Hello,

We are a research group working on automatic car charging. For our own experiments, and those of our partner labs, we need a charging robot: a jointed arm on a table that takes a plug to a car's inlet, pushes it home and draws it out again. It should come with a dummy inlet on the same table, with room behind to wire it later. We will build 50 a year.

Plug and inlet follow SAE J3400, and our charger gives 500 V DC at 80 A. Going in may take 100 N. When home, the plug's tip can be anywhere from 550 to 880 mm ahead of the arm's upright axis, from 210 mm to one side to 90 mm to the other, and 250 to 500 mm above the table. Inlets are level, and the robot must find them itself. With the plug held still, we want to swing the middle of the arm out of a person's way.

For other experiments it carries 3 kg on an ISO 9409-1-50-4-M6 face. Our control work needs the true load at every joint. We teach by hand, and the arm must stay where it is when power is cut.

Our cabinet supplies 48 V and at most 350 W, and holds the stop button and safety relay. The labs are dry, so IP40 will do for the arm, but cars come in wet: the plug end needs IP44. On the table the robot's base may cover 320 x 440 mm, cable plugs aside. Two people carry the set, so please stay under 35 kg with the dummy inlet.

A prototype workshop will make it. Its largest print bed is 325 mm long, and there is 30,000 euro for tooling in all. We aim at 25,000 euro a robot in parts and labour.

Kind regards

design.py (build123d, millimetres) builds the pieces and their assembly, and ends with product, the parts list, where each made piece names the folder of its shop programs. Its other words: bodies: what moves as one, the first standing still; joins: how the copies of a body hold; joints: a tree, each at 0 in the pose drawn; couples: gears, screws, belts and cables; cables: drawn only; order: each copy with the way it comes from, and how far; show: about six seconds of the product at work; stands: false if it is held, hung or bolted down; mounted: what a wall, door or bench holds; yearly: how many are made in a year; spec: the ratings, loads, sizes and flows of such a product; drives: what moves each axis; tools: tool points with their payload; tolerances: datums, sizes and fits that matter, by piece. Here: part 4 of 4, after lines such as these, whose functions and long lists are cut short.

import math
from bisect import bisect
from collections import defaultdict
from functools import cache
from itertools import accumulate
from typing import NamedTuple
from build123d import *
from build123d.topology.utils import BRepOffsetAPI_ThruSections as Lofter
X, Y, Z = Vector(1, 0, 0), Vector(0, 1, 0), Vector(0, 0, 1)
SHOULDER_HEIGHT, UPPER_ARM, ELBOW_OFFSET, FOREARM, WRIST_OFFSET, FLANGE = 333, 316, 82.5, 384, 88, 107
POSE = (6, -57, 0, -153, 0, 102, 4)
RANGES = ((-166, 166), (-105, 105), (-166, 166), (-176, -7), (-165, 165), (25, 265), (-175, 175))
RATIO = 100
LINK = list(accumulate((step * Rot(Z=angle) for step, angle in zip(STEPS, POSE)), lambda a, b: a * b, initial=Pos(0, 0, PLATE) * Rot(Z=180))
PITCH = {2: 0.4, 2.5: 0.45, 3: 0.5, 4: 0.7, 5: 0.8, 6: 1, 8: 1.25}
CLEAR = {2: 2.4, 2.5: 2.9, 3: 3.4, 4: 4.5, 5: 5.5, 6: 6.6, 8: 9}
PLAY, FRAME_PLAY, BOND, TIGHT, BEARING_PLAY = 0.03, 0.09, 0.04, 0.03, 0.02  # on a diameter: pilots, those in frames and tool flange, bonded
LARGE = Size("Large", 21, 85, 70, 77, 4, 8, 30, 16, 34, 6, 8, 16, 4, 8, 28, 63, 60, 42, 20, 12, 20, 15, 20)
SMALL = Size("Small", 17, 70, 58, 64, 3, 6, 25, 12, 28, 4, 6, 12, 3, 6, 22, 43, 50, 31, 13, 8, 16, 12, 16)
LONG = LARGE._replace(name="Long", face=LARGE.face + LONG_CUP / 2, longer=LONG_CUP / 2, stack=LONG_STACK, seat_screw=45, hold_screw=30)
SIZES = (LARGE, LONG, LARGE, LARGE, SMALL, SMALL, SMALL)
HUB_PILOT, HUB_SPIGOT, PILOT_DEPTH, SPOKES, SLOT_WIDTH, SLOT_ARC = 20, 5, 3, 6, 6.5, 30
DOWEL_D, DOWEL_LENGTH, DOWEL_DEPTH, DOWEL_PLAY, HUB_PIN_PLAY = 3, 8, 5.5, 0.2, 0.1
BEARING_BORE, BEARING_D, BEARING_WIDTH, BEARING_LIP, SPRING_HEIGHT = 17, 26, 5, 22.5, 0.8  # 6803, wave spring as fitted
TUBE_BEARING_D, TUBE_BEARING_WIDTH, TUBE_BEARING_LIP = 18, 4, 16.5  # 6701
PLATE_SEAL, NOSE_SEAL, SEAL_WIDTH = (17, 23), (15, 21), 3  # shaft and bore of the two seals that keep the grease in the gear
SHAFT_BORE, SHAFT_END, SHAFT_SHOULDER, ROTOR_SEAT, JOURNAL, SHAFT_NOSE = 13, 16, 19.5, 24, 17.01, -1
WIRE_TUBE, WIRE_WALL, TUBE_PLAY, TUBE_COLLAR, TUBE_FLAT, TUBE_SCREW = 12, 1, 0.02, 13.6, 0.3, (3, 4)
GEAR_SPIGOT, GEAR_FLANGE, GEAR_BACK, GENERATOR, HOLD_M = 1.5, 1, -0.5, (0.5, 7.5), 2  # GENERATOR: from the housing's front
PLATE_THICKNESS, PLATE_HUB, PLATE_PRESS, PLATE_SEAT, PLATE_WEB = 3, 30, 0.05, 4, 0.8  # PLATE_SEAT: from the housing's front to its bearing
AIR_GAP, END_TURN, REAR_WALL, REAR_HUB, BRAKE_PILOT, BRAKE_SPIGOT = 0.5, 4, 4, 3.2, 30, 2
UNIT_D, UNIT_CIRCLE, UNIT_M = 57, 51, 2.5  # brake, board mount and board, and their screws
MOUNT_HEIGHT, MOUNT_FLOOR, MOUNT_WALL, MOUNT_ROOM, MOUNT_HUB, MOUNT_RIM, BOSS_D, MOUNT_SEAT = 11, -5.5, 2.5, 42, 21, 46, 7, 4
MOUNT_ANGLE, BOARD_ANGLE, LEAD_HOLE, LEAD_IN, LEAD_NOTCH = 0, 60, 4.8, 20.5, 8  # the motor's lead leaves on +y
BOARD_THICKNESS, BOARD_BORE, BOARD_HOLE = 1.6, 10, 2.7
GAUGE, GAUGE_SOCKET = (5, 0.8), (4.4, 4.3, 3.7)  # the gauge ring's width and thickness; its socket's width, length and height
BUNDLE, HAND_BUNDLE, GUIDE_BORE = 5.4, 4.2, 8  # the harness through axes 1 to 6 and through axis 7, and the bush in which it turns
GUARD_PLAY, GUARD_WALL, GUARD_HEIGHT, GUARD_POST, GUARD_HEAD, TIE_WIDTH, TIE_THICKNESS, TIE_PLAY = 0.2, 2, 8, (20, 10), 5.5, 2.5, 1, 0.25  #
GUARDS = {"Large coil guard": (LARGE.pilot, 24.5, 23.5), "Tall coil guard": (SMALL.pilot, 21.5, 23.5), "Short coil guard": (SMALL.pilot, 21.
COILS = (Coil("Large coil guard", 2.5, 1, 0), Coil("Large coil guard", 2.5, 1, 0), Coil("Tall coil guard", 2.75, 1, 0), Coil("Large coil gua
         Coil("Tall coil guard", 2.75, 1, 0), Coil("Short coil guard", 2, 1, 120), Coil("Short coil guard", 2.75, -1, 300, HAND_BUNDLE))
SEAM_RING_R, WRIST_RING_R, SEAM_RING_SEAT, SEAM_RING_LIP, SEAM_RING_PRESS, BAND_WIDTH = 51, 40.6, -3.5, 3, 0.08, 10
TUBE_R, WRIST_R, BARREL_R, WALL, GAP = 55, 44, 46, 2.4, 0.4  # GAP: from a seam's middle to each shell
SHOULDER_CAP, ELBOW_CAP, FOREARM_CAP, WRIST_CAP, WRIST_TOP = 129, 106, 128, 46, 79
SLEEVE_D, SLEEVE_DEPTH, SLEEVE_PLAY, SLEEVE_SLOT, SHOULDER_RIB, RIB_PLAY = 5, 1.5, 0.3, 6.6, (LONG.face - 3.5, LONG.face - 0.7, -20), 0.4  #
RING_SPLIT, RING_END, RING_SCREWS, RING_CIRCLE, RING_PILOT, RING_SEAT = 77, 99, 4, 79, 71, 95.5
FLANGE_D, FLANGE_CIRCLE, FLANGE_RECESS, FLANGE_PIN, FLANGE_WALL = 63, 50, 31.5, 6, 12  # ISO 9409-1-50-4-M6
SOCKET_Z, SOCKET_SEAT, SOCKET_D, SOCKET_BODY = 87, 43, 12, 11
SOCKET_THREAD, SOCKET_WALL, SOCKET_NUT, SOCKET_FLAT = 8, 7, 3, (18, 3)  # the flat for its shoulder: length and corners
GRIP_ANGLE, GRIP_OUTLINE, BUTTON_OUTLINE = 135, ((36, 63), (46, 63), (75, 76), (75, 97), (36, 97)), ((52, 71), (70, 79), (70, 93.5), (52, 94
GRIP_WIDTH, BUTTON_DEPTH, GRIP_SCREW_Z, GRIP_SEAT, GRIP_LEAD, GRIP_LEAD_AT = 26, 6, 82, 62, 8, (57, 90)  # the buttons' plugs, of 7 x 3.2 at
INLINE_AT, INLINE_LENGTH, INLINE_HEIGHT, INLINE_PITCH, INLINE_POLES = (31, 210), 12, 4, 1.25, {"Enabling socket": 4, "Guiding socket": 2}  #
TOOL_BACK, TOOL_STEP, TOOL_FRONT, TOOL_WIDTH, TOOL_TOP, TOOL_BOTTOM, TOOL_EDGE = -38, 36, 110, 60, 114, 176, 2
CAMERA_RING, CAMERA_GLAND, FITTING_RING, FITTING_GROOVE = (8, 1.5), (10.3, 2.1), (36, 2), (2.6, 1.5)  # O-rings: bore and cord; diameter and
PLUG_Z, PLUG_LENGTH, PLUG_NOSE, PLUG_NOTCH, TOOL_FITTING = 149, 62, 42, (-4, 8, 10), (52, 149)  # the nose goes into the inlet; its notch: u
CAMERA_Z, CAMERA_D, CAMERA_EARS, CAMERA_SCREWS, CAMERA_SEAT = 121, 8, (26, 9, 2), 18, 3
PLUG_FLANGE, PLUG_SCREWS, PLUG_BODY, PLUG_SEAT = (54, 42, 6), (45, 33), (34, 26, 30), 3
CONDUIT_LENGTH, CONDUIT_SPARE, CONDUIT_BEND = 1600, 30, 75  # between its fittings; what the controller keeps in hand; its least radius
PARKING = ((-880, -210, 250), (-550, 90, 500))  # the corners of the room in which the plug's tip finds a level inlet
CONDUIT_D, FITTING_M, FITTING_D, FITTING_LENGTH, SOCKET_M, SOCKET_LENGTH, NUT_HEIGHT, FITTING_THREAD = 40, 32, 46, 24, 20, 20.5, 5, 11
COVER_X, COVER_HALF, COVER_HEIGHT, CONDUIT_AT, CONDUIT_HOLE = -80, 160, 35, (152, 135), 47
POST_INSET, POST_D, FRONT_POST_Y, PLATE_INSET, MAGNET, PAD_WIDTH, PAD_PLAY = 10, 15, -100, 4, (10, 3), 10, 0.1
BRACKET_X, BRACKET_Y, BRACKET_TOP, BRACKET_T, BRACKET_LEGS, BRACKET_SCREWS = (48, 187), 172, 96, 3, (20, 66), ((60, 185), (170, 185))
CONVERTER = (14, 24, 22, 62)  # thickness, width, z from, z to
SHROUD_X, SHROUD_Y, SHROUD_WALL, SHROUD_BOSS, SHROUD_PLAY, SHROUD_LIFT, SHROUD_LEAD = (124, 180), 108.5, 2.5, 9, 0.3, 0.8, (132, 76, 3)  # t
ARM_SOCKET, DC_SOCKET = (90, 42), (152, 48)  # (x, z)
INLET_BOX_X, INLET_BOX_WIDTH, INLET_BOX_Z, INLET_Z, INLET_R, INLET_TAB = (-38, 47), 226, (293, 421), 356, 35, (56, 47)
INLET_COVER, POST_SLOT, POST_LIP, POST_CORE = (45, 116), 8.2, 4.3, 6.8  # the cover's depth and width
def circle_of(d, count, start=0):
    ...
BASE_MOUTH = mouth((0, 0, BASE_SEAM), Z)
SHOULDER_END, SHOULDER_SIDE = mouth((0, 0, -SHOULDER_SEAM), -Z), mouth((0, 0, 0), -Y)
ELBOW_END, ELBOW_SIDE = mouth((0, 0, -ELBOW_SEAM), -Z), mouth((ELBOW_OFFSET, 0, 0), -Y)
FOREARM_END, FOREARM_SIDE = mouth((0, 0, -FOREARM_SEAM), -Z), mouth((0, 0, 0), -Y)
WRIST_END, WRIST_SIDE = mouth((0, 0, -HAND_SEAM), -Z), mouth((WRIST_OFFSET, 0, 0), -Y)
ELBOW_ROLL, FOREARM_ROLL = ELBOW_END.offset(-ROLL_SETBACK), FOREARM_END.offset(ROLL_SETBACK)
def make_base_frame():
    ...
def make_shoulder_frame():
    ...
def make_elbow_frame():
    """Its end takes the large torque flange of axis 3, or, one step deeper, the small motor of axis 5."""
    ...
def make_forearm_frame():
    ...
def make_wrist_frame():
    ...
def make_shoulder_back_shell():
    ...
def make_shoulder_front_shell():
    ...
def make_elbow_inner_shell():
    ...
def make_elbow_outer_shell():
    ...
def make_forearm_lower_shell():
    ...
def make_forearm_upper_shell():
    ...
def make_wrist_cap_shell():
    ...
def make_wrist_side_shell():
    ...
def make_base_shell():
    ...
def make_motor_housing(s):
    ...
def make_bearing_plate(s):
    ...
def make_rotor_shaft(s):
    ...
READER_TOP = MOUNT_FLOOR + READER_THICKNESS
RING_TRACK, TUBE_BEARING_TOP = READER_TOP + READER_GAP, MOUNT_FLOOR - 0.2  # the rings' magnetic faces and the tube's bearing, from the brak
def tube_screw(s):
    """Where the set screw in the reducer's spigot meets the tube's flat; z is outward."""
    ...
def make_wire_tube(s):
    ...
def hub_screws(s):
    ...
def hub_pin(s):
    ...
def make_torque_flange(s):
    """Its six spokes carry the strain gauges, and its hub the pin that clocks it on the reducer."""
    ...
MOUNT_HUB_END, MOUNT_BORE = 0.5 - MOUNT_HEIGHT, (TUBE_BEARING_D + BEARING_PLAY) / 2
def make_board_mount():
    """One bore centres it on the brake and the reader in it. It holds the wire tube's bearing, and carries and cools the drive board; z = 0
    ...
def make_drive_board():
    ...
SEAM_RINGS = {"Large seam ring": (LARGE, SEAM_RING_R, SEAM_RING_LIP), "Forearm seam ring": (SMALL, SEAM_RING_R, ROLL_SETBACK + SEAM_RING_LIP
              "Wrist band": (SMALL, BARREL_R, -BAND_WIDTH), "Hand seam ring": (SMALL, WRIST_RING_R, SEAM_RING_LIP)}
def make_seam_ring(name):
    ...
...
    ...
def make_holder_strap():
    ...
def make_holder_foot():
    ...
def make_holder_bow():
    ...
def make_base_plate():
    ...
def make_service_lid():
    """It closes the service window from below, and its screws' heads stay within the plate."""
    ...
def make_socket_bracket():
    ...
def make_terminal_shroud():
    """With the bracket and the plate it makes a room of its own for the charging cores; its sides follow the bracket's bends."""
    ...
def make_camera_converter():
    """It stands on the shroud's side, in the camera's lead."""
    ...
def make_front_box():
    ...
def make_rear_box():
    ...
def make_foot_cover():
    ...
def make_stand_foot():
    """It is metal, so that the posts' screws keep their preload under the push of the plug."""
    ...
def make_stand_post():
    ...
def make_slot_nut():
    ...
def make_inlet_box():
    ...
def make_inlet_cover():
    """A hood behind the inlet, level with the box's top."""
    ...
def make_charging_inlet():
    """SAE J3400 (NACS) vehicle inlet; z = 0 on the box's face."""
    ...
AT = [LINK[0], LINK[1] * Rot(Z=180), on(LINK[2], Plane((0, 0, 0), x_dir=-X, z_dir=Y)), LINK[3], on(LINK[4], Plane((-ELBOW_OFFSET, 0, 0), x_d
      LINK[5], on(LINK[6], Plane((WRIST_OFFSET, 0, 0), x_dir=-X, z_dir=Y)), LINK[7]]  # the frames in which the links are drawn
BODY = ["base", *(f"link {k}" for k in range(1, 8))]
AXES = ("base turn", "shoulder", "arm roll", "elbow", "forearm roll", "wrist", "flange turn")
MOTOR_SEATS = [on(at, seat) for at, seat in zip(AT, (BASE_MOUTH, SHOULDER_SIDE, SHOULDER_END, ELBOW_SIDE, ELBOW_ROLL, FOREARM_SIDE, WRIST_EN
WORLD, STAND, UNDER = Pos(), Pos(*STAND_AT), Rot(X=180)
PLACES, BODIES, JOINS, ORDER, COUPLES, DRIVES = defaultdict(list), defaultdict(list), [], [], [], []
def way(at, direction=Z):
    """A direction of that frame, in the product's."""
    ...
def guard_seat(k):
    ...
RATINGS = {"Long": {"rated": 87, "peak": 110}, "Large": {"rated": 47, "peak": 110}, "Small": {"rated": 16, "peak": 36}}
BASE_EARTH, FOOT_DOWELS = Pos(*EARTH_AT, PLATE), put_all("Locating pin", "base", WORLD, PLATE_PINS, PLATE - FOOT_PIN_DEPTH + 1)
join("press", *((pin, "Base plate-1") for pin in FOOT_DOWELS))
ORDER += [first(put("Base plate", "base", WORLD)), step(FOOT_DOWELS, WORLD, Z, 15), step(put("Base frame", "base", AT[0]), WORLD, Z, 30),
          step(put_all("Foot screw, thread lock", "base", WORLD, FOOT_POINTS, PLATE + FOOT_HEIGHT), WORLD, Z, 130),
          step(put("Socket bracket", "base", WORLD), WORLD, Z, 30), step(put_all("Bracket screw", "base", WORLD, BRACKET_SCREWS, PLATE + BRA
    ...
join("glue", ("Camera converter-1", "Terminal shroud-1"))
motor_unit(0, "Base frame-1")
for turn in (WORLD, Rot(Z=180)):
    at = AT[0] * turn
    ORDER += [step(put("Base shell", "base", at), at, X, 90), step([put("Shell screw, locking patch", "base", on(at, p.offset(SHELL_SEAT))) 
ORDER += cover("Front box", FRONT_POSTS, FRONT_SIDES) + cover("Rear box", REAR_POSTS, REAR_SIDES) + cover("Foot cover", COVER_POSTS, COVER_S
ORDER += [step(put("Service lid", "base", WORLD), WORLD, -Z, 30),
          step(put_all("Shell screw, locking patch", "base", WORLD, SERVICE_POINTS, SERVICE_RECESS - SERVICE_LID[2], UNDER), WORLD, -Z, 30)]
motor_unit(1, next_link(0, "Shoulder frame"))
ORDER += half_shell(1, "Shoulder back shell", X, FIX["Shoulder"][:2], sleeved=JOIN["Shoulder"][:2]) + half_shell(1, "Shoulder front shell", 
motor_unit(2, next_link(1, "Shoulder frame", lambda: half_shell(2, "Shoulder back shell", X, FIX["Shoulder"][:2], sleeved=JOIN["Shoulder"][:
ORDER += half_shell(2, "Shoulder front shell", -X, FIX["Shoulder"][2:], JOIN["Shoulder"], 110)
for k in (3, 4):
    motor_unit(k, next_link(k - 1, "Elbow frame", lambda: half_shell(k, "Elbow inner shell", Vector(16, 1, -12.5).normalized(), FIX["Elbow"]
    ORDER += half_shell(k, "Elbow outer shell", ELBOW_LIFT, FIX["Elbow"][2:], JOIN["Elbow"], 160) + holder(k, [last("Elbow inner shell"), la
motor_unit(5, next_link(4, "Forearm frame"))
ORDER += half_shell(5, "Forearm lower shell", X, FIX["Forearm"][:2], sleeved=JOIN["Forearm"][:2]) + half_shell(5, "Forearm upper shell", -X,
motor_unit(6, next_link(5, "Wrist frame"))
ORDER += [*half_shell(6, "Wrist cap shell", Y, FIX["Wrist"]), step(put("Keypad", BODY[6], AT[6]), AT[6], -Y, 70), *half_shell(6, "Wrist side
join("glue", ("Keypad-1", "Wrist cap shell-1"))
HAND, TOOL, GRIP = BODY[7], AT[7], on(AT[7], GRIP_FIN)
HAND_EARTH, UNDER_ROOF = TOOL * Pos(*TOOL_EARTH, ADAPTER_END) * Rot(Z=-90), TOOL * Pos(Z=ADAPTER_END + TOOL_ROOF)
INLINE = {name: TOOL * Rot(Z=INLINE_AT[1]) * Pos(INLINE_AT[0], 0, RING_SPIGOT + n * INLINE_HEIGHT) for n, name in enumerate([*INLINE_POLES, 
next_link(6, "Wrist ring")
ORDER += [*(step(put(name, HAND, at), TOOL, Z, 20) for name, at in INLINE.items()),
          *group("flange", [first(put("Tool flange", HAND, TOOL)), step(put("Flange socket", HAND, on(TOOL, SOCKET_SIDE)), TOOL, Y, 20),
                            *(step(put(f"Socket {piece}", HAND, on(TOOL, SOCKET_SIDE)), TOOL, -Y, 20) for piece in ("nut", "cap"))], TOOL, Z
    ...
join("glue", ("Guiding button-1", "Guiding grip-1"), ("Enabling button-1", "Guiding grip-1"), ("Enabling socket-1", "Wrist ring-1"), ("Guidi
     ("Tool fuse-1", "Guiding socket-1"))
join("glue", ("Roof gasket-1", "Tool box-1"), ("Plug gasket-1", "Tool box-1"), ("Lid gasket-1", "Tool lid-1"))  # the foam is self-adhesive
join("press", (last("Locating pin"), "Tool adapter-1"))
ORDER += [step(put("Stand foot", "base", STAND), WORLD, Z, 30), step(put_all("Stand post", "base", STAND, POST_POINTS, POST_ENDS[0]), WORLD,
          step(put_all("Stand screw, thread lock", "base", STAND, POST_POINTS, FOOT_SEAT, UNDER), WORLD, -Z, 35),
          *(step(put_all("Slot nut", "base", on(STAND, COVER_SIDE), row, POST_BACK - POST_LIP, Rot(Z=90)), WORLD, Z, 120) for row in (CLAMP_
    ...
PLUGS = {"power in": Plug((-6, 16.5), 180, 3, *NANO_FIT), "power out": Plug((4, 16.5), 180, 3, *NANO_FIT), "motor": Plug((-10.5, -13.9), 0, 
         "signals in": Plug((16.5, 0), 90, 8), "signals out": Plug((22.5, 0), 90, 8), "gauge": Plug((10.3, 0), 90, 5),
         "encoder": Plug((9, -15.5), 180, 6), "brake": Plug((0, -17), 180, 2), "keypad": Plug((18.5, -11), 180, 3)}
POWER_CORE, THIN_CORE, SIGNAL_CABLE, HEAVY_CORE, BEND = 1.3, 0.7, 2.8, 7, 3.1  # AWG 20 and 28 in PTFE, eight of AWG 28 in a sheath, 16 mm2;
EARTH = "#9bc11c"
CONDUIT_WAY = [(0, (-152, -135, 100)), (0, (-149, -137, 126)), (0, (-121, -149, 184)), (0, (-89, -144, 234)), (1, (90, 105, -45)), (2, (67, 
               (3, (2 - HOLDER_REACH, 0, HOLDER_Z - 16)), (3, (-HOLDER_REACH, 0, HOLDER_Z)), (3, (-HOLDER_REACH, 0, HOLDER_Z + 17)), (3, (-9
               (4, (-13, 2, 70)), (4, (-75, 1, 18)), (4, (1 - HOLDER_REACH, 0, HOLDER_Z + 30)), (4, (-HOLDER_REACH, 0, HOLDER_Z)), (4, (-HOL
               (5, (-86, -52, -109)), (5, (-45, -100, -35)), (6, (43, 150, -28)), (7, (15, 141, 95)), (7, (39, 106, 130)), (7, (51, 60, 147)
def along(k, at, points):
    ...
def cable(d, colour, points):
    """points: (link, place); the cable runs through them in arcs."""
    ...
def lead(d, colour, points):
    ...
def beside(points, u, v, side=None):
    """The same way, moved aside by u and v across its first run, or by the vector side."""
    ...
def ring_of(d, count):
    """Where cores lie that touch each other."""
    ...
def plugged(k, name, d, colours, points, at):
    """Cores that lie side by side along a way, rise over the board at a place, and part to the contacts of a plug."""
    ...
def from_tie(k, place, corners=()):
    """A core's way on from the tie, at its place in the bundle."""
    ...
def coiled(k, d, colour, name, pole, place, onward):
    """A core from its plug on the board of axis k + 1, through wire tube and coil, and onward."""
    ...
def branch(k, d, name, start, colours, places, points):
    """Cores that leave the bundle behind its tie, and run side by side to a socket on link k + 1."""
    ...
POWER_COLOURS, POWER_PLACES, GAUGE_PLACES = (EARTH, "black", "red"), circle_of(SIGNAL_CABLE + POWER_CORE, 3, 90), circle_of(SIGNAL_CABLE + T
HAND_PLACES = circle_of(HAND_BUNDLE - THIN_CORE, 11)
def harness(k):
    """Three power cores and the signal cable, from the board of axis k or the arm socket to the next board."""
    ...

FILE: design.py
def gauge_way(k):
    """Down beside the guard's post, and along the gauge's ring into its socket."""
    s, coil, seat = SIZES[k], COILS[k], tie_seat(COILS[k].guard)
    (x, y), = circle_of(GUARDS[coil.guard][0] - 2 * (GUARD_WALL + 1.3), 1, coil.hand * 27)
    socket = guard_seat(k) * Rot(Z=coil.hand * 360 / SPOKES)
    return along(k + 1, guard_seat(k), [(x, y, seat.Z - 2), (x, y, 2)]) + along(k + 1, socket, [(gauge_socket(s), -coil.hand * far, 0) for far in (6, GAUGE_SOCKET[1] / 2)])


def joint_leads(k):
    """Those of the motor, brake, encoder and torque gauge of axis k + 1; the first three pass the notch in the rim."""
    s, fixed, notch = SIZES[k], lambda *points: along(k, MOTOR_SEATS[k], points), UNIT_CIRCLE / 2
    return [*plugged(k, "motor", POWER_CORE, ("orange", "yellow", "brown", "white") * 2,
                     fixed((0, LEAD_IN, s.floor + 1), (0, LEAD_IN, s.back - 2), (-1.2, notch - 0.5, s.mount - 2)), (-1.2, 0.5 - notch)),
            *plugged(k, "brake", THIN_CORE, ("red", "black"), fixed((1.5, LEAD_IN - 3.5, s.mount + 3), (2.7, notch + 2, s.mount + 3)), (2.7, -notch - 2)),
            *plugged(k, "encoder", THIN_CORE, ("red", "black", *("blue",) * 4), fixed((2.6, MOUNT_ROOM / 2 - 0.5, s.mount + READER_TOP - 1), (2.6, notch - 0.3, s.mount + READER_TOP - 1)), (2.6, 0.3 - notch)),
            *branch(k, THIN_CORE, "gauge", 0, ("red", "black", "white"), GAUGE_PLACES if k < 6 else HAND_PLACES[8:], gauge_way(k))]


def into_inline(name, end):
    return along(7, INLINE[name], [(0, end * (INLINE_LENGTH / 2 + far), INLINE_HEIGHT / 2) for far in (5, 0)])


def button_leads(side, socket, name, start, colours, places):
    """From the board of axis 7 to a button's socket, and from the button through grip and flange to its plug, with slack to lift the flange."""
    (r, z), near, under_floor = GRIP_LEAD_AT, side * GRIP_LEAD / 5, FLANGE_FLOOR - 3
    way_in = along(7, GRIP, [(r, z, side * (GRIP_WIDTH / 2 - BUTTON_DEPTH)), (r, z, near), (32, z, near), (8, under_floor, near)])
    way_in += along(7, TOOL, [(*circle_of(2 * INLINE_AT[0] + 3 * side, 1, GRIP_ANGLE + 30)[0], under_floor)]) + into_inline(socket, -1)
    return [*branch(6, THIN_CORE, name, start, colours, places, along(7, TOOL, [(-5, -27, SOCKET_Z + 2)]) + into_inline(socket, 1)),
            *(lead(THIN_CORE, colour, beside(way_in, *place)) for colour, place in zip(colours, ring_of(THIN_CORE, len(colours))))]


def socket_way(x):
    return along(7, TOOL, [(x, far - SOCKET_SEAT, SOCKET_Z) for far in (14, 10)])


def tool_supply():
    """Earth and return run straight to the flange socket, and the 48 V core through the fuse."""
    places = ring_of(POWER_CORE, 3)
    *straight, live = (beside(socket_way(-1), *place) for place in places)
    to_fuse = along(7, TOOL, [(-5, -27, SOCKET_Z + 3)]) + into_inline("Tool fuse", 1)
    over_coil = along(7, TOOL, [(x, y, FLANGE_FLOOR - 3) for x, y in ((-27, -1), (-1, -16))])
    return [*(coiled(6, POWER_CORE, colour, "power out", pole, place, from_tie(6, place) + onward)
              for pole, (colour, place, onward) in enumerate(zip(POWER_COLOURS, places, [*straight, to_fuse]))),
            lead(POWER_CORE, POWER_COLOURS[-1], into_inline("Tool fuse", -1)[::-1] + over_coil + live)]


def charging_ends(beside, outward):
    """A core's two ends, in the base box and in the tool: each a quarter circle from its terminal into the conduit's fitting."""
    def bend(r, straight):
        turns = [math.radians(30 * n) for n in range(4)]
        return [*(((r + outward) * math.sin(t), r - (r + outward) * math.cos(t)) for t in turns), (r + outward, r + 2), (r + outward, r + straight)]

    socket, plug_back = BRACKET_Y - 12, TOOL_FRONT - PLUG_BODY[2]
    return [along(0, WORLD, [(DC_SOCKET[0] + beside, socket - u, DC_SOCKET[1] + v) for u, v in bend(socket - CONDUIT_AT[1], 27)]),
            along(7, TOOL, [(plug_back - u, v, PLUG_Z + beside) for u, v in bend(plug_back - TOOL_FITTING[0], 6)])]


CABLES = [cable(CONDUIT_D, "black", [point for k, p in CONDUIT_WAY for point in along(k, AT[k], [p])]),
          *(strand for k in range(7) for strand in harness(k)), *(core for k in range(7) for core in joint_leads(k)),
          *plugged(6, "keypad", THIN_CORE, ("red", "black", "white"), along(6, AT[6], [(0, 0, WRIST_TOP - WALL - 2.3), (0, 0, 55)]), PLUGS["keypad"].at[:1] + (0,)),
          *tool_supply(), *branch(6, THIN_CORE, "signals out", 0, ("green", "yellow"), HAND_PLACES[6:8], socket_way(1.5)),
          *button_leads(-1, "Enabling socket", "signals out", 4, ("violet", "violet", "pink", "pink"), HAND_PLACES[:4]),
          *button_leads(1, "Guiding socket", "gauge", 3, ("white", "black"), HAND_PLACES[4:6]),
          *(cable(HEAVY_CORE, colour, end) for colour, at in (("red", (3.7, -2)), ("black", (-3.7, -2)), (EARTH, (0, 4.4))) for end in charging_ends(*at)),
          *(cable(POWER_CORE, colour, end) for colour, (u, v) in zip(("white", "grey", "blue", "blue"), ring_of(POWER_CORE, 4)) for end in charging_ends(7 + u, 4.5 + v)),
          lead(HEAVY_CORE, EARTH, along(0, WORLD, [(DC_SOCKET[0], BRACKET_Y - 12 - far, DC_SOCKET[1] - 11) for far in (0, 8)]) + along(0, BASE_EARTH, [Vector(LUG_MOUTH) + Y * far for far in (17, 0)])),
          lead(HEAVY_CORE, EARTH, along(7, TOOL, [(TOOL_FRONT - PLUG_BODY[2] - far, -12, PLUG_Z) for far in (0, 24)]) + along(7, HAND_EARTH, [Vector(LUG_MOUTH) + Y * far for far in (6, 0)])),
          lead(2.5, "blue", along(7, TOOL, [(TOOL_ROOM[1], 0, CAMERA_Z), (76, 0, CAMERA_Z), (TOOL_FITTING[0], 8, PLUG_Z - 10), (TOOL_FITTING[0], 34, PLUG_Z - 10)])),
          lead(2.5, "blue", along(0, WORLD, [(142, SHROUD_LEAD[0], BRACKET_TOP + 4), (142, *SHROUD_LEAD[:2]), (SHROUD_X[0] - 8, *SHROUD_LEAD[:2]),
                                             (SHROUD_X[0] - 8, SHROUD_LEAD[0], CONVERTER[3])])),
          lead(2.5, "blue", along(0, WORLD, [(x, y, ARM_SOCKET[1] + 5) for x, y in ((SHROUD_X[0] - CONVERTER[0], SHROUD_LEAD[0]), (ARM_SOCKET[0] + 4, SHROUD_LEAD[0]),
                                                                                    (ARM_SOCKET[0] + 4, BRACKET_Y - 12))]))]

LOOKING, SIGHTING = (-25, 10, 20, 88, -20, 10, 25), (-10.7, 11.8, 8, -16.1, 6.8, 22, -6.9)
LINED_UP, NEAR, PLUGGED = (-12.4, 33.5, 8, 3.4, 3.9, 24.2, -5.4), (-12.6, 40, 8, 9.3, 2.9, 24.8, -4.7), (-12.7, 46, 8, 15.3, 1.9, 24.8, -4)
SHOW = [{"move": dict(zip(AXES, pose)), "seconds": seconds}
        for pose, seconds in ((LOOKING, 1.3), (SIGHTING, 1.5), (LINED_UP, 0.6), (NEAR, 0.4), (PLUGGED, 0.6), (PLUGGED, 0.6), (NEAR, 0.4), (LINED_UP, 0.3), ((0,) * 7, 0.9))]

# ================================================================ What is made and what is bought
CAP_SCREWS = {"Reader screw, thread lock": (2, 5), "Board screw, thread lock": (UNIT_M, 6), "Shell screw, locking patch": (3, 8), "Flange screw, thread lock": (3, 25), "Grip screw, locking patch": (4, 25), "Tool box screw, locking patch": (4, 12),
              "Bracket screw": (5, 10), "Adapter screw, thread lock": (6, 16), "Post screw": (6, 20), "Foot screw, thread lock": (8, 20),
              "Stand screw, thread lock": (8, 25), "Earth screw": (5, 10)}
TAPPING_SCREWS, PINS, COVER_SCREW = {"Joining screw": (2.9, 13), "Plug screw": (3.5, 13)}, {"Clocking pin": (DOWEL_D, DOWEL_LENGTH), "Locating pin": (FLANGE_PIN, 12)}, 10
WHITE, BLACK, STEEL, ALUMINIUM = "#f2f0e8 paint", "black plastic", "steel", "aluminium 6061-T6"


def made(material, finish, *names):
    return {name: {"folder": name.lower().replace(" ", "_"), "material": material, "finish": finish} for name in names}


def bought(what, material, finish, grams, threads=(), **more):
    return {"bought": what, "material": material, "finish": finish, "grams": grams, **({"threads": list(threads)} if threads else {}), **more}


def thread(male, d, pitch, z0, z1, at=(0, 0)):
    return {"male": male, "d": d, "pitch": pitch, "from": [*at, z0], "to": [*at, z1]}


def gear_pieces(s, kind, grams):
    """A reducer, and the pieces whose length follows from it."""
    reducer = f"strain wave reducer {kind}, ratio {RATIO}, {RATINGS[s.name]['rated']} N m rated, with sealed crossed roller bearing"
    parts = {"circular spline": "blackened steel", "reducer outer ring": STEEL, "reducer output": STEEL, "flexspline": STEEL, "wave generator": STEEL}
    pieces = {f"{s.name} {part}": bought(reducer, STEEL, finish, weight) for (part, finish), weight in zip(parts.items(), grams)}
    m, mouth_at, tip = TUBE_SCREW[0], *(list(tube_screw(s).offset(r - WIRE_TUBE / 2 + TUBE_FLAT).origin) for r in (HUB_PILOT / 2, WIRE_TUBE / 2))
    pieces[f"{s.name} reducer output"]["threads"] = [*(thread(False, s.hub_m, PITCH[s.hub_m], s.output, s.gear_flange, at) for at in hub_screws(s)),
                                                     {"male": False, "d": m, "pitch": PITCH[m], "from": mouth_at, "to": tip}]
    return {**pieces, **joint_screws(s, seat=(s.m, s.seat_screw), holding=(HOLD_M, s.hold_screw)),
            **made("alloy steel 42CrMo4", STEEL, f"{s.name} rotor shaft"), **made("stainless steel 304", "stainless steel", f"{s.name} wire tube")}


def joint_screws(s, **uses):
    return {f"{s.name} {use} screw, thread lock": {"bought": f"ISO4762 M{m}x{length}"} for use, (m, length) in uses.items()}


def motor_pieces(s, torque, grams):
    """A motor and its housing."""
    motor, parts = f"frameless servo motor {s.stator} x {s.stack}, 48 V, {torque} N m, with winding thermistor", {"stator": "copper", "rotor": "dark grey paint"}
    return {**{f"{s.name} {part}": bought(motor, STEEL, finish, weight) for (part, finish), weight in zip(parts.items(), grams)}, **made(ALUMINIUM, "aluminium", f"{s.name} motor housing")}


def joint_pieces(s, torque, grams):
    brake, parts = f"spring-applied brake 48 V 6 W, {torque} N m, with its disc on a square hub", {"brake": "blackened steel", "brake disc": STEEL, "brake hub": STEEL}
    return {**{f"{s.name} {part}": bought(brake, STEEL, finish, weight) for (part, finish), weight in zip(parts.items(), grams)},
            **joint_screws(s, rim=(s.m, s.rim_screw), hub=(s.hub_m, s.hub_screw), mount=(UNIT_M, s.mount_screw)),
            f"{s.name} strain gauge": bought(f"strain gauge full bridge with amplifier and socket on a flex ring {2 * s.slot + GAUGE[0]}, 3.3 V", "polyimide", "#b87a2a plastic", 2),
            **made(ALUMINIUM, "aluminium", f"{s.name} bearing plate"), **made("aluminium 7075-T6", "aluminium", f"{s.name} torque flange")}


PIECES = {
    **made("mild steel S235", "zinc steel", "Base plate"), **made("galvanised steel DX51D", "zinc steel", "Socket bracket", "Service lid"),
    **made("aluminium A356", "aluminium", *(f"{link} frame" for link in ("Base", "Shoulder", "Elbow", "Forearm", "Wrist"))),
    **made("ASA", WHITE, "Base shell", "Shoulder back shell", "Shoulder front shell", "Elbow inner shell", "Elbow outer shell", "Forearm lower shell", "Forearm upper shell",
           "Wrist cap shell", "Wrist side shell", "Guiding grip"),
    **made("PETG", "#efe9da plastic", "Front box", "Rear box", "Foot cover", "Holder foot", "Holder bow", "Inlet box", "Inlet cover"),
    **made("ABS V0", "#efe9da paint", "Tool box", "Tool lid"), **made("foam", "black rubber", "Roof gasket", "Plug gasket", "Lid gasket"),
    **made("ABS V0", "#efe9da plastic", "Terminal shroud"), **made(ALUMINIUM, "#efe9da paint", "Stand foot"),
    **made(ALUMINIUM, "aluminium", "Board mount", "Wrist ring", "Tool flange"), **made(ALUMINIUM, "black paint", "Tool adapter"),
    **made("aluminium 6063-T6", "aluminium", "Stand post"), **made("FR4", "green plastic", "Drive board"),
    **made(ALUMINIUM, "black paint", "Large seam ring", "Forearm seam ring", "Hand seam ring"), **made(ALUMINIUM, "dark grey paint", "Wrist band"),
    **motor_pieces(LONG, 1.6, (350, 147)), **motor_pieces(LARGE, 1.2, (270, 105)), **motor_pieces(SMALL, 0.4, (135, 26)),
    **joint_pieces(LARGE, 1.2, (170, 4, 8)), **joint_pieces(SMALL, 0.4, (110, 4, 5)), **gear_pieces(LONG, "size 25, long cup", (400, 330, 215, 48, 130)),
    **gear_pieces(LARGE, "size 25, flat cup", (260, 200, 215, 35, 130)), **gear_pieces(SMALL, "size 17, flat cup", (190, 140, 105, 18, 55)),
    "Encoder reader": bought("dual magnetic encoder reader for motor and output ring, 19 bit, 3.3 V", "FR4", "green paint", 5),
    "Motor encoder ring": bought("magnetic encoder ring 29 x 16", STEEL, "dark grey paint", 10), "Output encoder ring": bought("magnetic encoder ring 20.5 x 12", STEEL, "dark grey paint", 3),
    "Bearing inner ring": {"bought": "BEARING 6803"}, "Bearing outer ring": {"bought": "BEARING 6803"},  # sealed, 2RS
    **{f"Tube bearing {side} ring": bought("thin ball bearing 6701-2RS, 12 x 18 x 4", "bearing steel 100Cr6", STEEL, 1.5) for side in ("inner", "outer")},
    **{name: bought(f"radial shaft seal {shaft} x {bore} x {SEAL_WIDTH}", "rubber NBR", "black rubber", 1) for name, (shaft, bore) in (("Plate seal", PLATE_SEAL), ("Nose seal", NOSE_SEAL))},
    "Wave spring": bought("wave spring washer for a 26 bore, 1.8 free", "spring steel", STEEL, 0.5, flexible=True),
    **{name: bought(f"slit cable bush for a {BOARD_BORE} hole, bore {BUSHES[name][1]}", "silicone", "black rubber", 0.5) for name in ("Board bush", "Hand board bush")},
    "Harness bush": bought(f"slit flanged guide bush {GUIDE_BORE} x {BOARD_BORE} x {BUSHES['Harness bush'][0]}", "PTFE", "white plastic", 0.6),
    **made("ASA", BLACK, *GUARDS), **{name: bought(f"cable tie {TIE_WIDTH} x 100", "PA6", "white plastic", 0.2, flexible=True) for name in ("Harness tie", "Hand harness tie")},
    **made("silicone", "black rubber", "Lead grommet"),
    "Keypad": bought("round five-key membrane keypad 60 with resistor ladder, 3.3 V", "PC", BLACK, 20),
    "Guiding button": bought("sealed push button 18 x 23, 3.3 V", "PC", "dark grey plastic", 4),
    "Enabling button": bought("three-position enabling switch 18 x 23, two channels, 24 V, IEC 60947-5-8", "PC", "dark grey plastic", 6),
    "Locating sleeve": bought(f"dowel sleeve {SLEEVE_D} x {CLEAR[3]} x {2 * SLEEVE_DEPTH:g}", "brass", "brass", 0.3),
    "Tube set screw, thread lock": {"bought": "ISO4026 M{}x{}".format(*TUBE_SCREW)},
    "Flange socket": bought("M8 x 1 rear-mounted panel socket, 5 poles, 60 V 3 A", "brass", BLACK, 7, [thread(True, SOCKET_THREAD, 1, 9, -SOCKET_WALL)]),
    "Socket nut": bought("knurled panel nut M8 x 1", "brass", BLACK, 1, [thread(False, SOCKET_THREAD, 1, SOCKET_NUT, 0)]),
    "Socket cap": bought("dust cap M8 x 1", "PA6", BLACK, 1, [thread(False, SOCKET_THREAD, 1, SOCKET_NUT, 10)]),
    **{name: bought(f"keyed in-line connector pair, pitch {INLINE_PITCH}, {poles} poles, 1 A", "PA6", "white plastic", 0.4) for name, poles in INLINE_POLES.items()},
    "Tool fuse": bought("in-line holder with miniature fuse 1.5 A, 125 V DC", "PA6", BLACK, 0.5),
    "Charging plug": bought("SAE J3400 (NACS) connector insert, 500 V DC 80 A, potted, with contact thermistors", "PA6-GF30", BLACK, 190),
    "Charging inlet": bought("SAE J3400 (NACS) vehicle inlet, unwired test sample", "PA6-GF30", BLACK, 260),
    "Camera": bought("sealed camera module 8 x 18 with flange, 5 V, IP67", "stainless steel 304", BLACK, 6),
    "Camera converter": bought("potted in-line converter 48 V to 5 V, 1 A, with the camera's data cores passed through", "PA6", BLACK, 25),
    "Conduit fitting": bought("fitting M32 for corrugated conduit 40, with cable grip, IP66", "PA6", BLACK, 22, [thread(True, FITTING_M, 1.5, 0, -FITTING_THREAD)]),
    "Fitting O-ring": {"bought": "ORING {}x{}".format(*FITTING_RING)}, "Camera O-ring": {"bought": "ORING {}x{}".format(*CAMERA_RING)},
    "Arm socket": bought("keyed hybrid panel socket M20 with bayonet coupling, 48 V 15 A, with earth and bus, stop, enabling and camera contacts", "brass", "nickel", 60, [thread(True, SOCKET_M, 1.5, 0, -12)]),
    "Charger socket": bought("keyed touch-proof power panel socket M32 with bayonet coupling, 500 V DC 80 A, potted, with earth, pilot and thermistor contacts", "PA6-GF30", BLACK, 110, [thread(True, FITTING_M, 1.5, 0, -12)]),
    **{f"Lock nut M{m}": bought(f"gland lock nut M{m} x 1.5", "PA6", BLACK, m // 10, [thread(False, m, 1.5, 0, -NUT_HEIGHT)]) for m in (SOCKET_M, FITTING_M)},
    "Holder strap": bought("cable tie 8 x 400", "PA6", "#efe9da plastic", 4, flexible=True),
    "Slot nut": bought("T-slot nut M6, slot 8", STEEL, "zinc steel", 11, [thread(False, 6, 1, POST_LIP - 1, -4.5)]),
    **{name: {"bought": f"ISO4762 M{m}x{length}"} for name, (m, length) in CAP_SCREWS.items()},
    **{name: {"bought": f"TAPPING {d}x{length}"} for name, (d, length) in TAPPING_SCREWS.items()},
    **{name: {"bought": f"ISO2338 {d}x{length}"} for name, (d, length) in PINS.items()},
    "Cover screw": {"bought": f"ISO7380 M4x{COVER_SCREW}"}, "Cover magnet": {"bought": "MAGNET {}x{}".format(*MAGNET)}, "Washer M4": {"bought": "ISO7089 M4"},
    "Earth lug": bought("serrated ring lug M5 for 16 mm2", "copper", "tin", 6),
}


def fit(d, z, size, position=None, at=(0, 0)):
    return {"at": [*at, z], "d": d, "size": size, **({"position": position} if position else {})}


def level(r, z, place):
    return {"at": [0, -r, z], "place": place}


def joint_tolerances(s):
    pilot, seat, front, back = (s.pilot - FRAME_PLAY) / 2, BEARING_D + BEARING_PLAY, s.front - PLATE_SEAT, s.mount + TUBE_BEARING_TOP
    sheets = {"motor housing": ([[0, s.d / 2 - 1, -s.face], [pilot, 0, -s.face - 1]],
                                [fit(2 * pilot, -s.face - 1, "js7"), fit(s.pilot - 4, s.front - 2, "JS6", 0.03), fit(seat, s.floor - 2, "JS7", 0.03), fit(s.stator + BOND, s.stack_top - 2, "JS7", 0.05),
                                 fit(BRAKE_PILOT - PLAY, s.back - 1, "h7", 0.03), level(BRAKE_PILOT / 2 + 3, s.back, 0.05), level(BEARING_LIP / 2 + 1, s.floor - BEARING_WIDTH - SPRING_HEIGHT, 0.05),
                                 level(s.pilot / 2 - 3, s.front - GEAR_SPIGOT - PLATE_THICKNESS, 0.03)]),
              "bearing plate": ([[PLATE_HUB / 2 + 5, 0, s.front - GEAR_SPIGOT - PLATE_THICKNESS]],
                                [fit(s.pilot - 4 + PLATE_PRESS, s.front - 3, "js6"), fit(seat, front - 2, "JS7", 0.03), fit(PLATE_SEAL[1], front + 2, "H8", 0.05), level(BEARING_LIP / 2 + 0.5, front, 0.03)]),
              "rotor shaft": ([[0, JOURNAL / 2 + 0.7, front - BEARING_WIDTH], [JOURNAL / 2, 0, front - 2]],
                              [fit(JOURNAL, front - 2, "js5"), fit(JOURNAL, s.floor - 2, "js5", 0.01), fit(SHAFT_END + TIGHT, s.front + 3, "js6", 0.02), fit(SHAFT_END + TIGHT, s.mount + 2, "js6", 0.02),
                               fit(NOSE_SEAL[0], SHAFT_NOSE + s.longer - 2, "h8"), fit(ROTOR_SEAT - BOND, s.stack_top - 2, "js7"), level(JOURNAL / 2 + 0.7, s.floor, 0.03)]),
              "wire tube": ([[0, TUBE_COLLAR / 2 - 0.4, back], [(WIRE_TUBE - TUBE_PLAY) / 2, 0, back - 2]],
                            [fit(WIRE_TUBE - TUBE_PLAY, back - 2, "js6"), fit(WIRE_TUBE - TUBE_PLAY, s.output - 4, "js7", 0.03), level(TUBE_COLLAR / 2 - 0.4, s.mount + RING_TRACK, 0.03)]),
              "torque flange": ([[s.d / 2 - 1, 0, s.face], [pilot, 0, s.face + 1]],
                                [fit(2 * pilot, s.face + 1, "js7"), fit(HUB_PILOT, s.output + 2, "H7", 0.03), fit(DOWEL_D - TIGHT, s.output + 2, "H7", 0.05, *hub_pin(s))])}
    return {f"{s.name} {piece}": {"general": "ISO 2768-fH", "datums": datums, "features": features} for piece, (datums, features) in sheets.items() if f"{s.name} {piece}" in PIECES}


def frame_tolerances(*seats):
    """seats: (mouth, size); the first is the datum."""
    def at(side, s, outward, deep):
        return [round(c, 3) for c in side.from_local_coords((*circle_of(s.pilot + 2 * outward, 1, -15)[0], -s.face - deep))]
    return {"general": "ISO 2768-mK", "datums": [at(*seats[0], 2, 0), at(*seats[0], 0, 1.5)], "features": [{"at": at(*seat, 0, 1.5), "size": "H7"} for seat in seats]}


TOLERANCES = {**joint_tolerances(LARGE), **joint_tolerances(LONG), **joint_tolerances(SMALL),
              "Base frame": frame_tolerances((BASE_MOUTH, LARGE)), "Shoulder frame": frame_tolerances((SHOULDER_END, LARGE), (SHOULDER_SIDE, LONG)),
              "Elbow frame": frame_tolerances((ELBOW_END, LARGE), (ELBOW_ROLL, SMALL), (ELBOW_SIDE, LARGE)),
              "Forearm frame": frame_tolerances((FOREARM_ROLL, SMALL), (FOREARM_SIDE, SMALL)), "Wrist frame": frame_tolerances((WRIST_SIDE, SMALL), (WRIST_END, SMALL)),
              **{name: {"general": "ISO 2768-mK", "datums": [[s.d / 2 + 1.5, 0, SEAM_RING_SEAT]], "features": [fit(s.d - SEAM_RING_PRESS, SEAM_RING_SEAT + 1.5, "JS7")]} for name, (s, _, _) in SEAM_RINGS.items()},
              "Board mount": {"general": "ISO 2768-fH", "datums": [[0, -UNIT_CIRCLE / 2, 0], [MOUNT_ROOM / 2, 0, -2]],
                              "features": [fit(MOUNT_ROOM, -2, "H7"), fit(2 * MOUNT_BORE, TUBE_BEARING_TOP - 2, "JS7", 0.02), level(MOUNT_HUB / 2 + 3, MOUNT_FLOOR, 0.03),
                                           level(TUBE_BEARING_LIP / 2 + 0.4, TUBE_BEARING_TOP - TUBE_BEARING_WIDTH, 0.03)]},
              "Wrist ring": {"general": "ISO 2768-fH", "datums": [[0, RING_PILOT / 2 - 1, RING_FACE], [SMALL.pilot / 2, 0, RING_FACE + 2]],
                             "features": [fit(SMALL.pilot, RING_FACE + 2, "H7"), fit(RING_PILOT - PLAY, RING_SPLIT + 1, "h7", 0.03)]},
              "Tool flange": {"general": "ISO 2768-fH", "datums": [[0, FLANGE_CIRCLE / 2, FLANGE], [FLANGE_RECESS / 2, 0, FLANGE - 2]],
                              "features": [fit(FLANGE_RECESS, FLANGE - 2, "H7"), fit(FLANGE_D, FLANGE - 2, "h8"), fit(RING_PILOT, RING_SPLIT + 2, "H7", 0.03),
                                           fit(FLANGE_PIN, FLANGE - 2, "H7", 0.03, *FLANGE_PIN_AT)]},
              "Tool adapter": {"general": "ISO 2768-mK", "datums": [[0, FLANGE_CIRCLE / 2, FLANGE], [(FLANGE_RECESS - FRAME_PLAY) / 2, 0, FLANGE - 1]],
                               "features": [fit(FLANGE_RECESS - FRAME_PLAY, FLANGE - 1, "js8"), fit(FLANGE_PIN - TIGHT, FLANGE + 2, "H7", 0.03, *FLANGE_PIN_AT)]}}


def hinge(name, k, moves, **more):
    return {"name": name, "type": "hinge", "on": BODY[k], "moves": moves, "at": list(MOTOR_SEATS[k].position), "axis": way(LINK[k + 1]), **more}

def placed(name, piece):
    return [place * piece for place in PLACES[name]]


if __name__ == "__main__":
    assembly = Compound(children=[
        *placed("Base plate", make_base_plate()),  # Base plate
        *placed("Service lid", make_service_lid()),  # Service lid
        *placed("Socket bracket", make_socket_bracket()),  # Socket bracket
        *placed("Terminal shroud", make_terminal_shroud()),  # Terminal shroud
        *placed("Front box", make_front_box()),  # Front box
        *placed("Rear box", make_rear_box()),  # Rear box
        *placed("Foot cover", make_foot_cover()),  # Foot cover
        *placed("Base frame", make_base_frame()),  # Base frame
        *placed("Shoulder frame", make_shoulder_frame()),  # Shoulder frame
        *placed("Elbow frame", make_elbow_frame()),  # Elbow frame
        *placed("Forearm frame", make_forearm_frame()),  # Forearm frame
        *placed("Wrist frame", make_wrist_frame()),  # Wrist frame
        *placed("Base shell", make_base_shell()),  # Base shell
        *placed("Shoulder back shell", make_shoulder_back_shell()),  # Shoulder back shell
        *placed("Shoulder front shell", make_shoulder_front_shell()),  # Shoulder front shell
        *placed("Elbow inner shell", make_elbow_inner_shell()),  # Elbow inner shell
        *placed("Elbow outer shell", make_elbow_outer_shell()),  # Elbow outer shell
        *placed("Forearm lower shell", make_forearm_lower_shell()),  # Forearm lower shell
        *placed("Forearm upper shell", make_forearm_upper_shell()),  # Forearm upper shell
        *placed("Wrist cap shell", make_wrist_cap_shell()),  # Wrist cap shell
        *placed("Wrist side shell", make_wrist_side_shell()),  # Wrist side shell
        *placed("Large motor housing", make_motor_housing(LARGE)),  # Large motor housing
        *placed("Large bearing plate", make_bearing_plate(LARGE)),  # Large bearing plate
        *placed("Large rotor shaft", make_rotor_shaft(LARGE)),  # Large rotor shaft
        *placed("Large wire tube", make_wire_tube(LARGE)),  # Large wire tube
        *placed("Large torque flange", make_torque_flange(LARGE)),  # Large torque flange
        *placed("Large stator", make_stator(LARGE)),  # Large stator
        *placed("Large rotor", make_rotor(LARGE)),  # Large rotor
        *placed("Large circular spline", make_circular_spline(LARGE)),  # Large circular spline
        *placed("Large reducer outer ring", make_reducer_outer_ring(LARGE)),  # Large reducer outer ring
        *placed("Large reducer output", make_reducer_output(LARGE)),  # Large reducer output
        *placed("Large flexspline", make_flexspline(LARGE)),  # Large flexspline
        *placed("Large wave generator", make_wave_generator(LARGE)),  # Large wave generator
        *placed("Large brake", make_brake(LARGE)),  # Large brake
        *placed("Large brake disc", make_brake_disc(LARGE)),  # Large brake disc
        *placed("Large brake hub", make_brake_hub(LARGE)),  # Large brake hub
        *placed("Large strain gauge", make_strain_gauge(LARGE)),  # Large strain gauge
        *placed("Large seat screw, thread lock", make_cap_screw(LARGE.m, LARGE.seat_screw)),  # Large seat screw, thread lock
        *placed("Large rim screw, thread lock", make_cap_screw(LARGE.m, LARGE.rim_screw)),  # Large rim screw, thread lock
        *placed("Large hub screw, thread lock", make_cap_screw(LARGE.hub_m, LARGE.hub_screw)),  # Large hub screw, thread lock
        *placed("Large mount screw, thread lock", make_cap_screw(UNIT_M, LARGE.mount_screw)),  # Large mount screw, thread lock
        *placed("Large holding screw, thread lock", make_cap_screw(HOLD_M, LARGE.hold_screw)),  # Large holding screw, thread lock
        *placed("Long motor housing", make_motor_housing(LONG)),  # Long motor housing
        *placed("Long stator", make_stator(LONG)),  # Long stator
        *placed("Long rotor", make_rotor(LONG)),  # Long rotor
        *placed("Long rotor shaft", make_rotor_shaft(LONG)),  # Long rotor shaft
        *placed("Long wire tube", make_wire_tube(LONG)),  # Long wire tube
        *placed("Long circular spline", make_circular_spline(LONG)),  # Long circular spline
        *placed("Long reducer outer ring", make_reducer_outer_ring(LONG)),  # Long reducer outer ring
        *placed("Long reducer output", make_reducer_output(LONG)),  # Long reducer output
        *placed("Long flexspline", make_flexspline(LONG)),  # Long flexspline
        *placed("Long wave generator", make_wave_generator(LONG)),  # Long wave generator
        *placed("Long seat screw, thread lock", make_cap_screw(LONG.m, LONG.seat_screw)),  # Long seat screw, thread lock
        *placed("Long holding screw, thread lock", make_cap_screw(HOLD_M, LONG.hold_screw)),  # Long holding screw, thread lock
        *placed("Small motor housing", make_motor_housing(SMALL)),  # Small motor housing
        *placed("Small bearing plate", make_bearing_plate(SMALL)),  # Small bearing plate
        *placed("Small rotor shaft", make_rotor_shaft(SMALL)),  # Small rotor shaft
        *placed("Small wire tube", make_wire_tube(SMALL)),  # Small wire tube
        *placed("Small torque flange", make_torque_flange(SMALL)),  # Small torque flange
        *placed("Small stator", make_stator(SMALL)),  # Small stator
        *placed("Small rotor", make_rotor(SMALL)),  # Small rotor
        *placed("Small circular spline", make_circular_spline(SMALL)),  # Small circular spline
        *placed("Small reducer outer ring", make_reducer_outer_ring(SMALL)),  # Small reducer outer ring
        *placed("Small reducer output", make_reducer_output(SMALL)),  # Small reducer output
        *placed("Small flexspline", make_flexspline(SMALL)),  # Small flexspline
        *placed("Small wave generator", make_wave_generator(SMALL)),  # Small wave generator
        *placed("Small brake", make_brake(SMALL)),  # Small brake
        *placed("Small brake disc", make_brake_disc(SMALL)),  # Small brake disc
        *placed("Small brake hub", make_brake_hub(SMALL)),  # Small brake hub
        *placed("Small strain gauge", make_strain_gauge(SMALL)),  # Small strain gauge
        *placed("Small seat screw, thread lock", make_cap_screw(SMALL.m, SMALL.seat_screw)),  # Small seat screw, thread lock
        *placed("Small rim screw, thread lock", make_cap_screw(SMALL.m, SMALL.rim_screw)),  # Small rim screw, thread lock
        *placed("Small hub screw, thread lock", make_cap_screw(SMALL.hub_m, SMALL.hub_screw)),  # Small hub screw, thread lock
        *placed("Small mount screw, thread lock", make_cap_screw(UNIT_M, SMALL.mount_screw)),  # Small mount screw, thread lock
        *placed("Small holding screw, thread lock", make_cap_screw(HOLD_M, SMALL.hold_screw)),  # Small holding screw, thread lock
        *placed("Large seam ring", make_seam_ring("Large seam ring")),  # Large seam ring
        *placed("Forearm seam ring", make_seam_ring("Forearm seam ring")),  # Forearm seam ring
        *placed("Wrist band", make_seam_ring("Wrist band")),  # Wrist band
        *placed("Hand seam ring", make_seam_ring("Hand seam ring")),  # Hand seam ring
        *placed("Board mount", make_board_mount()),  # Board mount
        *placed("Drive board", make_drive_board()),  # Drive board
        *placed("Encoder reader", make_encoder_reader()),  # Encoder reader
        *placed("Motor encoder ring", make_motor_encoder_ring()),  # Motor encoder ring
        *placed("Output encoder ring", make_output_encoder_ring()),  # Output encoder ring
        *placed("Bearing inner ring", make_bearing_inner_ring()),  # Bearing inner ring
        *placed("Bearing outer ring", make_bearing_outer_ring()),  # Bearing outer ring
        *placed("Wave spring", make_wave_spring()),  # Wave spring
        *placed("Tube bearing inner ring", make_tube_bearing_inner_ring()),  # Tube bearing inner ring
        *placed("Tube bearing outer ring", make_tube_bearing_outer_ring()),  # Tube bearing outer ring
        *placed("Plate seal", make_seal(*PLATE_SEAL)),  # Plate seal
        *placed("Nose seal", make_seal(*NOSE_SEAL)),  # Nose seal
        *placed("Harness bush", make_bush(*BUSHES["Harness bush"])),  # Harness bush
        *placed("Board bush", make_bush(*BUSHES["Board bush"])),  # Board bush
        *placed("Hand board bush", make_bush(*BUSHES["Hand board bush"])),  # Hand board bush
        *placed("Large coil guard", make_coil_guard("Large coil guard")),  # Large coil guard
        *placed("Tall coil guard", make_coil_guard("Tall coil guard")),  # Tall coil guard
        *placed("Short coil guard", make_coil_guard("Short coil guard")),  # Short coil guard
        *placed("Harness tie", make_harness_tie(BUNDLE)),  # Harness tie
        *placed("Hand harness tie", make_harness_tie(HAND_BUNDLE)),  # Hand harness tie
        *placed("Lead grommet", make_lead_grommet()),  # Lead grommet
        *placed("Keypad", make_keypad()),  # Keypad
        *placed("Wrist ring", make_wrist_ring()),  # Wrist ring
        *placed("Tool flange", make_tool_flange()),  # Tool flange
        *placed("Flange socket", make_flange_socket()),  # Flange socket
        *placed("Socket nut", make_socket_nut()),  # Socket nut
        *placed("Socket cap", make_socket_cap()),  # Socket cap
        *placed("Enabling socket", make_inline_socket(INLINE_POLES["Enabling socket"])),  # Enabling socket
        *placed("Guiding socket", make_inline_socket(INLINE_POLES["Guiding socket"])),  # Guiding socket
        *placed("Tool fuse", make_tool_fuse()),  # Tool fuse
        *placed("Guiding grip", make_guiding_grip()),  # Guiding grip
        *placed("Guiding button", make_guiding_button(1)),  # Guiding button
        *placed("Enabling button", make_guiding_button(-1)),  # Enabling button
        *placed("Tool adapter", make_tool_adapter()),  # Tool adapter
        *placed("Tool box", make_tool_box()),  # Tool box
        *placed("Tool lid", make_tool_lid()),  # Tool lid
        *placed("Roof gasket", make_roof_gasket()),  # Roof gasket
        *placed("Plug gasket", make_plug_gasket()),  # Plug gasket
        *placed("Lid gasket", make_lid_gasket()),  # Lid gasket
        *placed("Camera O-ring", make_o_ring(*CAMERA_RING)),  # Camera O-ring
        *placed("Fitting O-ring", make_o_ring(*FITTING_RING)),  # Fitting O-ring
        *placed("Charging plug", make_charging_plug()),  # Charging plug
        *placed("Camera", make_camera()),  # Camera
        *placed("Camera converter", make_camera_converter()),  # Camera converter
        *placed("Conduit fitting", make_conduit_fitting()),  # Conduit fitting
        *placed("Holder foot", make_holder_foot()),  # Holder foot
        *placed("Holder bow", make_holder_bow()),  # Holder bow
        *placed("Holder strap", make_holder_strap()),  # Holder strap
        *placed("Stand foot", make_stand_foot()),  # Stand foot
        *placed("Stand post", make_stand_post()),  # Stand post
        *placed("Slot nut", make_slot_nut()),  # Slot nut
        *placed("Inlet box", make_inlet_box()),  # Inlet box
        *placed("Inlet cover", make_inlet_cover()),  # Inlet cover
        *placed("Charging inlet", make_charging_inlet()),  # Charging inlet
        *placed("Arm socket", make_panel_socket(SOCKET_M)),  # Arm socket
        *placed("Charger socket", make_panel_socket(FITTING_M)),  # Charger socket
        *placed("Lock nut M20", make_lock_nut(SOCKET_M)),  # Lock nut M20
        *placed("Lock nut M32", make_lock_nut(FITTING_M)),  # Lock nut M32
        *placed("Reader screw, thread lock", make_cap_screw(*CAP_SCREWS["Reader screw, thread lock"])),  # Reader screw, thread lock
        *placed("Board screw, thread lock", make_cap_screw(*CAP_SCREWS["Board screw, thread lock"])),  # Board screw, thread lock
        *placed("Shell screw, locking patch", make_cap_screw(*CAP_SCREWS["Shell screw, locking patch"])),  # Shell screw, locking patch
        *placed("Flange screw, thread lock", make_cap_screw(*CAP_SCREWS["Flange screw, thread lock"])),  # Flange screw, thread lock
        *placed("Grip screw, locking patch", make_cap_screw(*CAP_SCREWS["Grip screw, locking patch"])),  # Grip screw, locking patch
        *placed("Tool box screw, locking patch", make_cap_screw(*CAP_SCREWS["Tool box screw, locking patch"])),  # Tool box screw, locking patch
        *placed("Bracket screw", make_cap_screw(*CAP_SCREWS["Bracket screw"])),  # Bracket screw
        *placed("Adapter screw, thread lock", make_cap_screw(*CAP_SCREWS["Adapter screw, thread lock"])),  # Adapter screw, thread lock
        *placed("Post screw", make_cap_screw(*CAP_SCREWS["Post screw"])),  # Post screw
        *placed("Foot screw, thread lock", make_cap_screw(*CAP_SCREWS["Foot screw, thread lock"])),  # Foot screw, thread lock
        *placed("Joining screw", make_tapping_screw(*TAPPING_SCREWS["Joining screw"])),  # Joining screw
        *placed("Plug screw", make_tapping_screw(*TAPPING_SCREWS["Plug screw"])),  # Plug screw
        *placed("Clocking pin", make_dowel(*PINS["Clocking pin"])),  # Clocking pin
        *placed("Locating pin", make_dowel(*PINS["Locating pin"])),  # Locating pin
        *placed("Locating sleeve", make_locating_sleeve()),  # Locating sleeve
        *placed("Tube set screw, thread lock", make_set_screw(*TUBE_SCREW)),  # Tube set screw, thread lock
        *placed("Stand screw, thread lock", make_cap_screw(*CAP_SCREWS["Stand screw, thread lock"])),  # Stand screw, thread lock
        *placed("Earth screw", make_cap_screw(*CAP_SCREWS["Earth screw"])),  # Earth screw
        *placed("Earth lug", make_earth_lug()),  # Earth lug
        *placed("Washer M4", make_washer()),  # Washer M4
        *placed("Cover screw", make_button_screw(COVER_SCREW)),  # Cover screw
        *placed("Cover magnet", make_magnet()),  # Cover magnet
    ])

PLUG_PUSH = 100  # N, the most that a charging plug may take to go in

product = {
    "name": "EV charging robot arm",
    "yearly": 50,
    "pieces": PIECES,
    "bodies": dict(BODIES),
    "joins": JOINS,
    # Each range is the arm's, and the conduit's length is the one limit across them: the controller refuses a pose whose taut way through the holders leaves less than the spare.
    # As drawn that way is 1400, plugged in 1530, and 1565 at most anywhere in the parking room, where axis 2 leans up to 50 degrees toward the vehicle.
    # If the conduit snags, it pulls on its fittings and not on its cores, which are 50 longer, and the torque gauges stop the arm at 30 N.
    "joints": [joint for k, (name, (low, high), now) in enumerate(zip(AXES, RANGES, POSE))
               for joint in (hinge(name, k, BODY[k + 1], range=[low - now, high - now]), hinge(f"{name} rotor", k, f"rotor {k + 1}"))],
    "couples": COUPLES,
    "drives": DRIVES,
    "tools": [{"on": "Tool flange-1", "at": list((TOOL * Pos(0, 0, FLANGE)).position), "payload_kg": 3}],
    # Rails, all from the controller's cabinet, which holds their fuses, by the arm socket and the harness from drive board to drive board:
    # 48 V, 7.5 A for the bridges, on the AWG 20 cores; the brake chopper is on the arm's side of its contactor.
    # 48 V, 0.2 A for the gate drivers (12 V, made on each board) and 48 V, 0.9 A for the brakes: a core each of the grey cable, beside the CAN FD pair.
    # 3.3 V, 0.08 A (controller, bus, sensors): made on each board from the bridges' rail or the brakes', whichever is live.
    # The controller holds the 48 V rails together to 7.2 A, or 346 W, of the cabinet's 350 W.
    # The stop button is at the controller. Its safety relay opens the gate line, the brake line and the contactor: no bridge can switch and every spring brake closes,
    # whatever the motors generate. To free a person or the plug, a hold-to-run key feeds the brake line alone from the cabinet's battery, and the keypad picks the axis.
    # Motors: the three half bridges of their joint's board, two AWG 20 cores and two contacts a phase, and the winding's thermistor; large and long, both wound to 0.2 N m an ampere, 6 A rated and 7.5 A peak, small 4 A and 5.2 A (rms).
    # Brakes: its low-side switch, by the red and black pair; 0.13 A to open, pulsed down to half the voltage to hold.
    # Encoders: its SPI plug, six cores. Torque gauges: its gauge plug, three cores of the harness to the gauge's own socket. Keypad and guiding button: an input each on the board of axis 7.
    # Enabling switch: its two channels go to the safety relay on four cores of the grey cable, through no controller. Each button has a keyed plug of its own, under the tool flange.
    # The harness is of torsion-rated cores, laced to a bundle, with a slack coil behind each joint. It ends at the flange socket, which feeds a tool with 48 V through a fuse of 1.5 A.
    # Camera: 48 V and data from the arm socket to the converter in the base box, and from there 5 V, 0.2 A and data through the conduit.
    # Charging: 500 V DC, 80 A, earth, two pilots and the plug's thermistors from the charger by the charger socket and the conduit; it is fused, switched and derated in the charger.
    # Earth: 16 mm2 to a lug on the base plate and to one on the tool adapter. The harness's earth core bonds each joint and its link at a screw of the drive board.
    "cables": CABLES,
    "tolerances": TOLERANCES,
    "order": ORDER,
    "show": SHOW,
    "stands": False,
    "mounted": ["Base plate-1", "Stand foot-1"],  # by screws from under the table; two dowels locate the plate
    # IP40 is the arm's. The tool, which holds the charging cores' ends at the vehicle, is sealed for IP44.
    # Mass: 18.3 kg of arm; base plate, box, tool and test stand are estimated at 10.7 kg.
    "spec": {"grams": 29000, "volts": 48, "watts": 350, "ip": 40, "mates": [["Tool flange-1", "PCD 50"]],
             "conduit": {"longest_way": CONDUIT_LENGTH - CONDUIT_SPARE, "least_radius": CONDUIT_BEND}, "parking": PARKING,
             "loads": [{"on": "Charging plug-1", "newtons": PLUG_PUSH, "way": way(TOOL, -X), "at": list((TOOL * Pos(TOOL_FRONT + PLUG_LENGTH - PLUG_NOSE, 0, PLUG_Z)).position)},
                       {"on": "Charging inlet-1", "newtons": PLUG_PUSH, "way": [-1, 0, 0], "at": list((STAND * Pos(INLET_BOX_X[1], 0, INLET_Z)).position)}]},
}
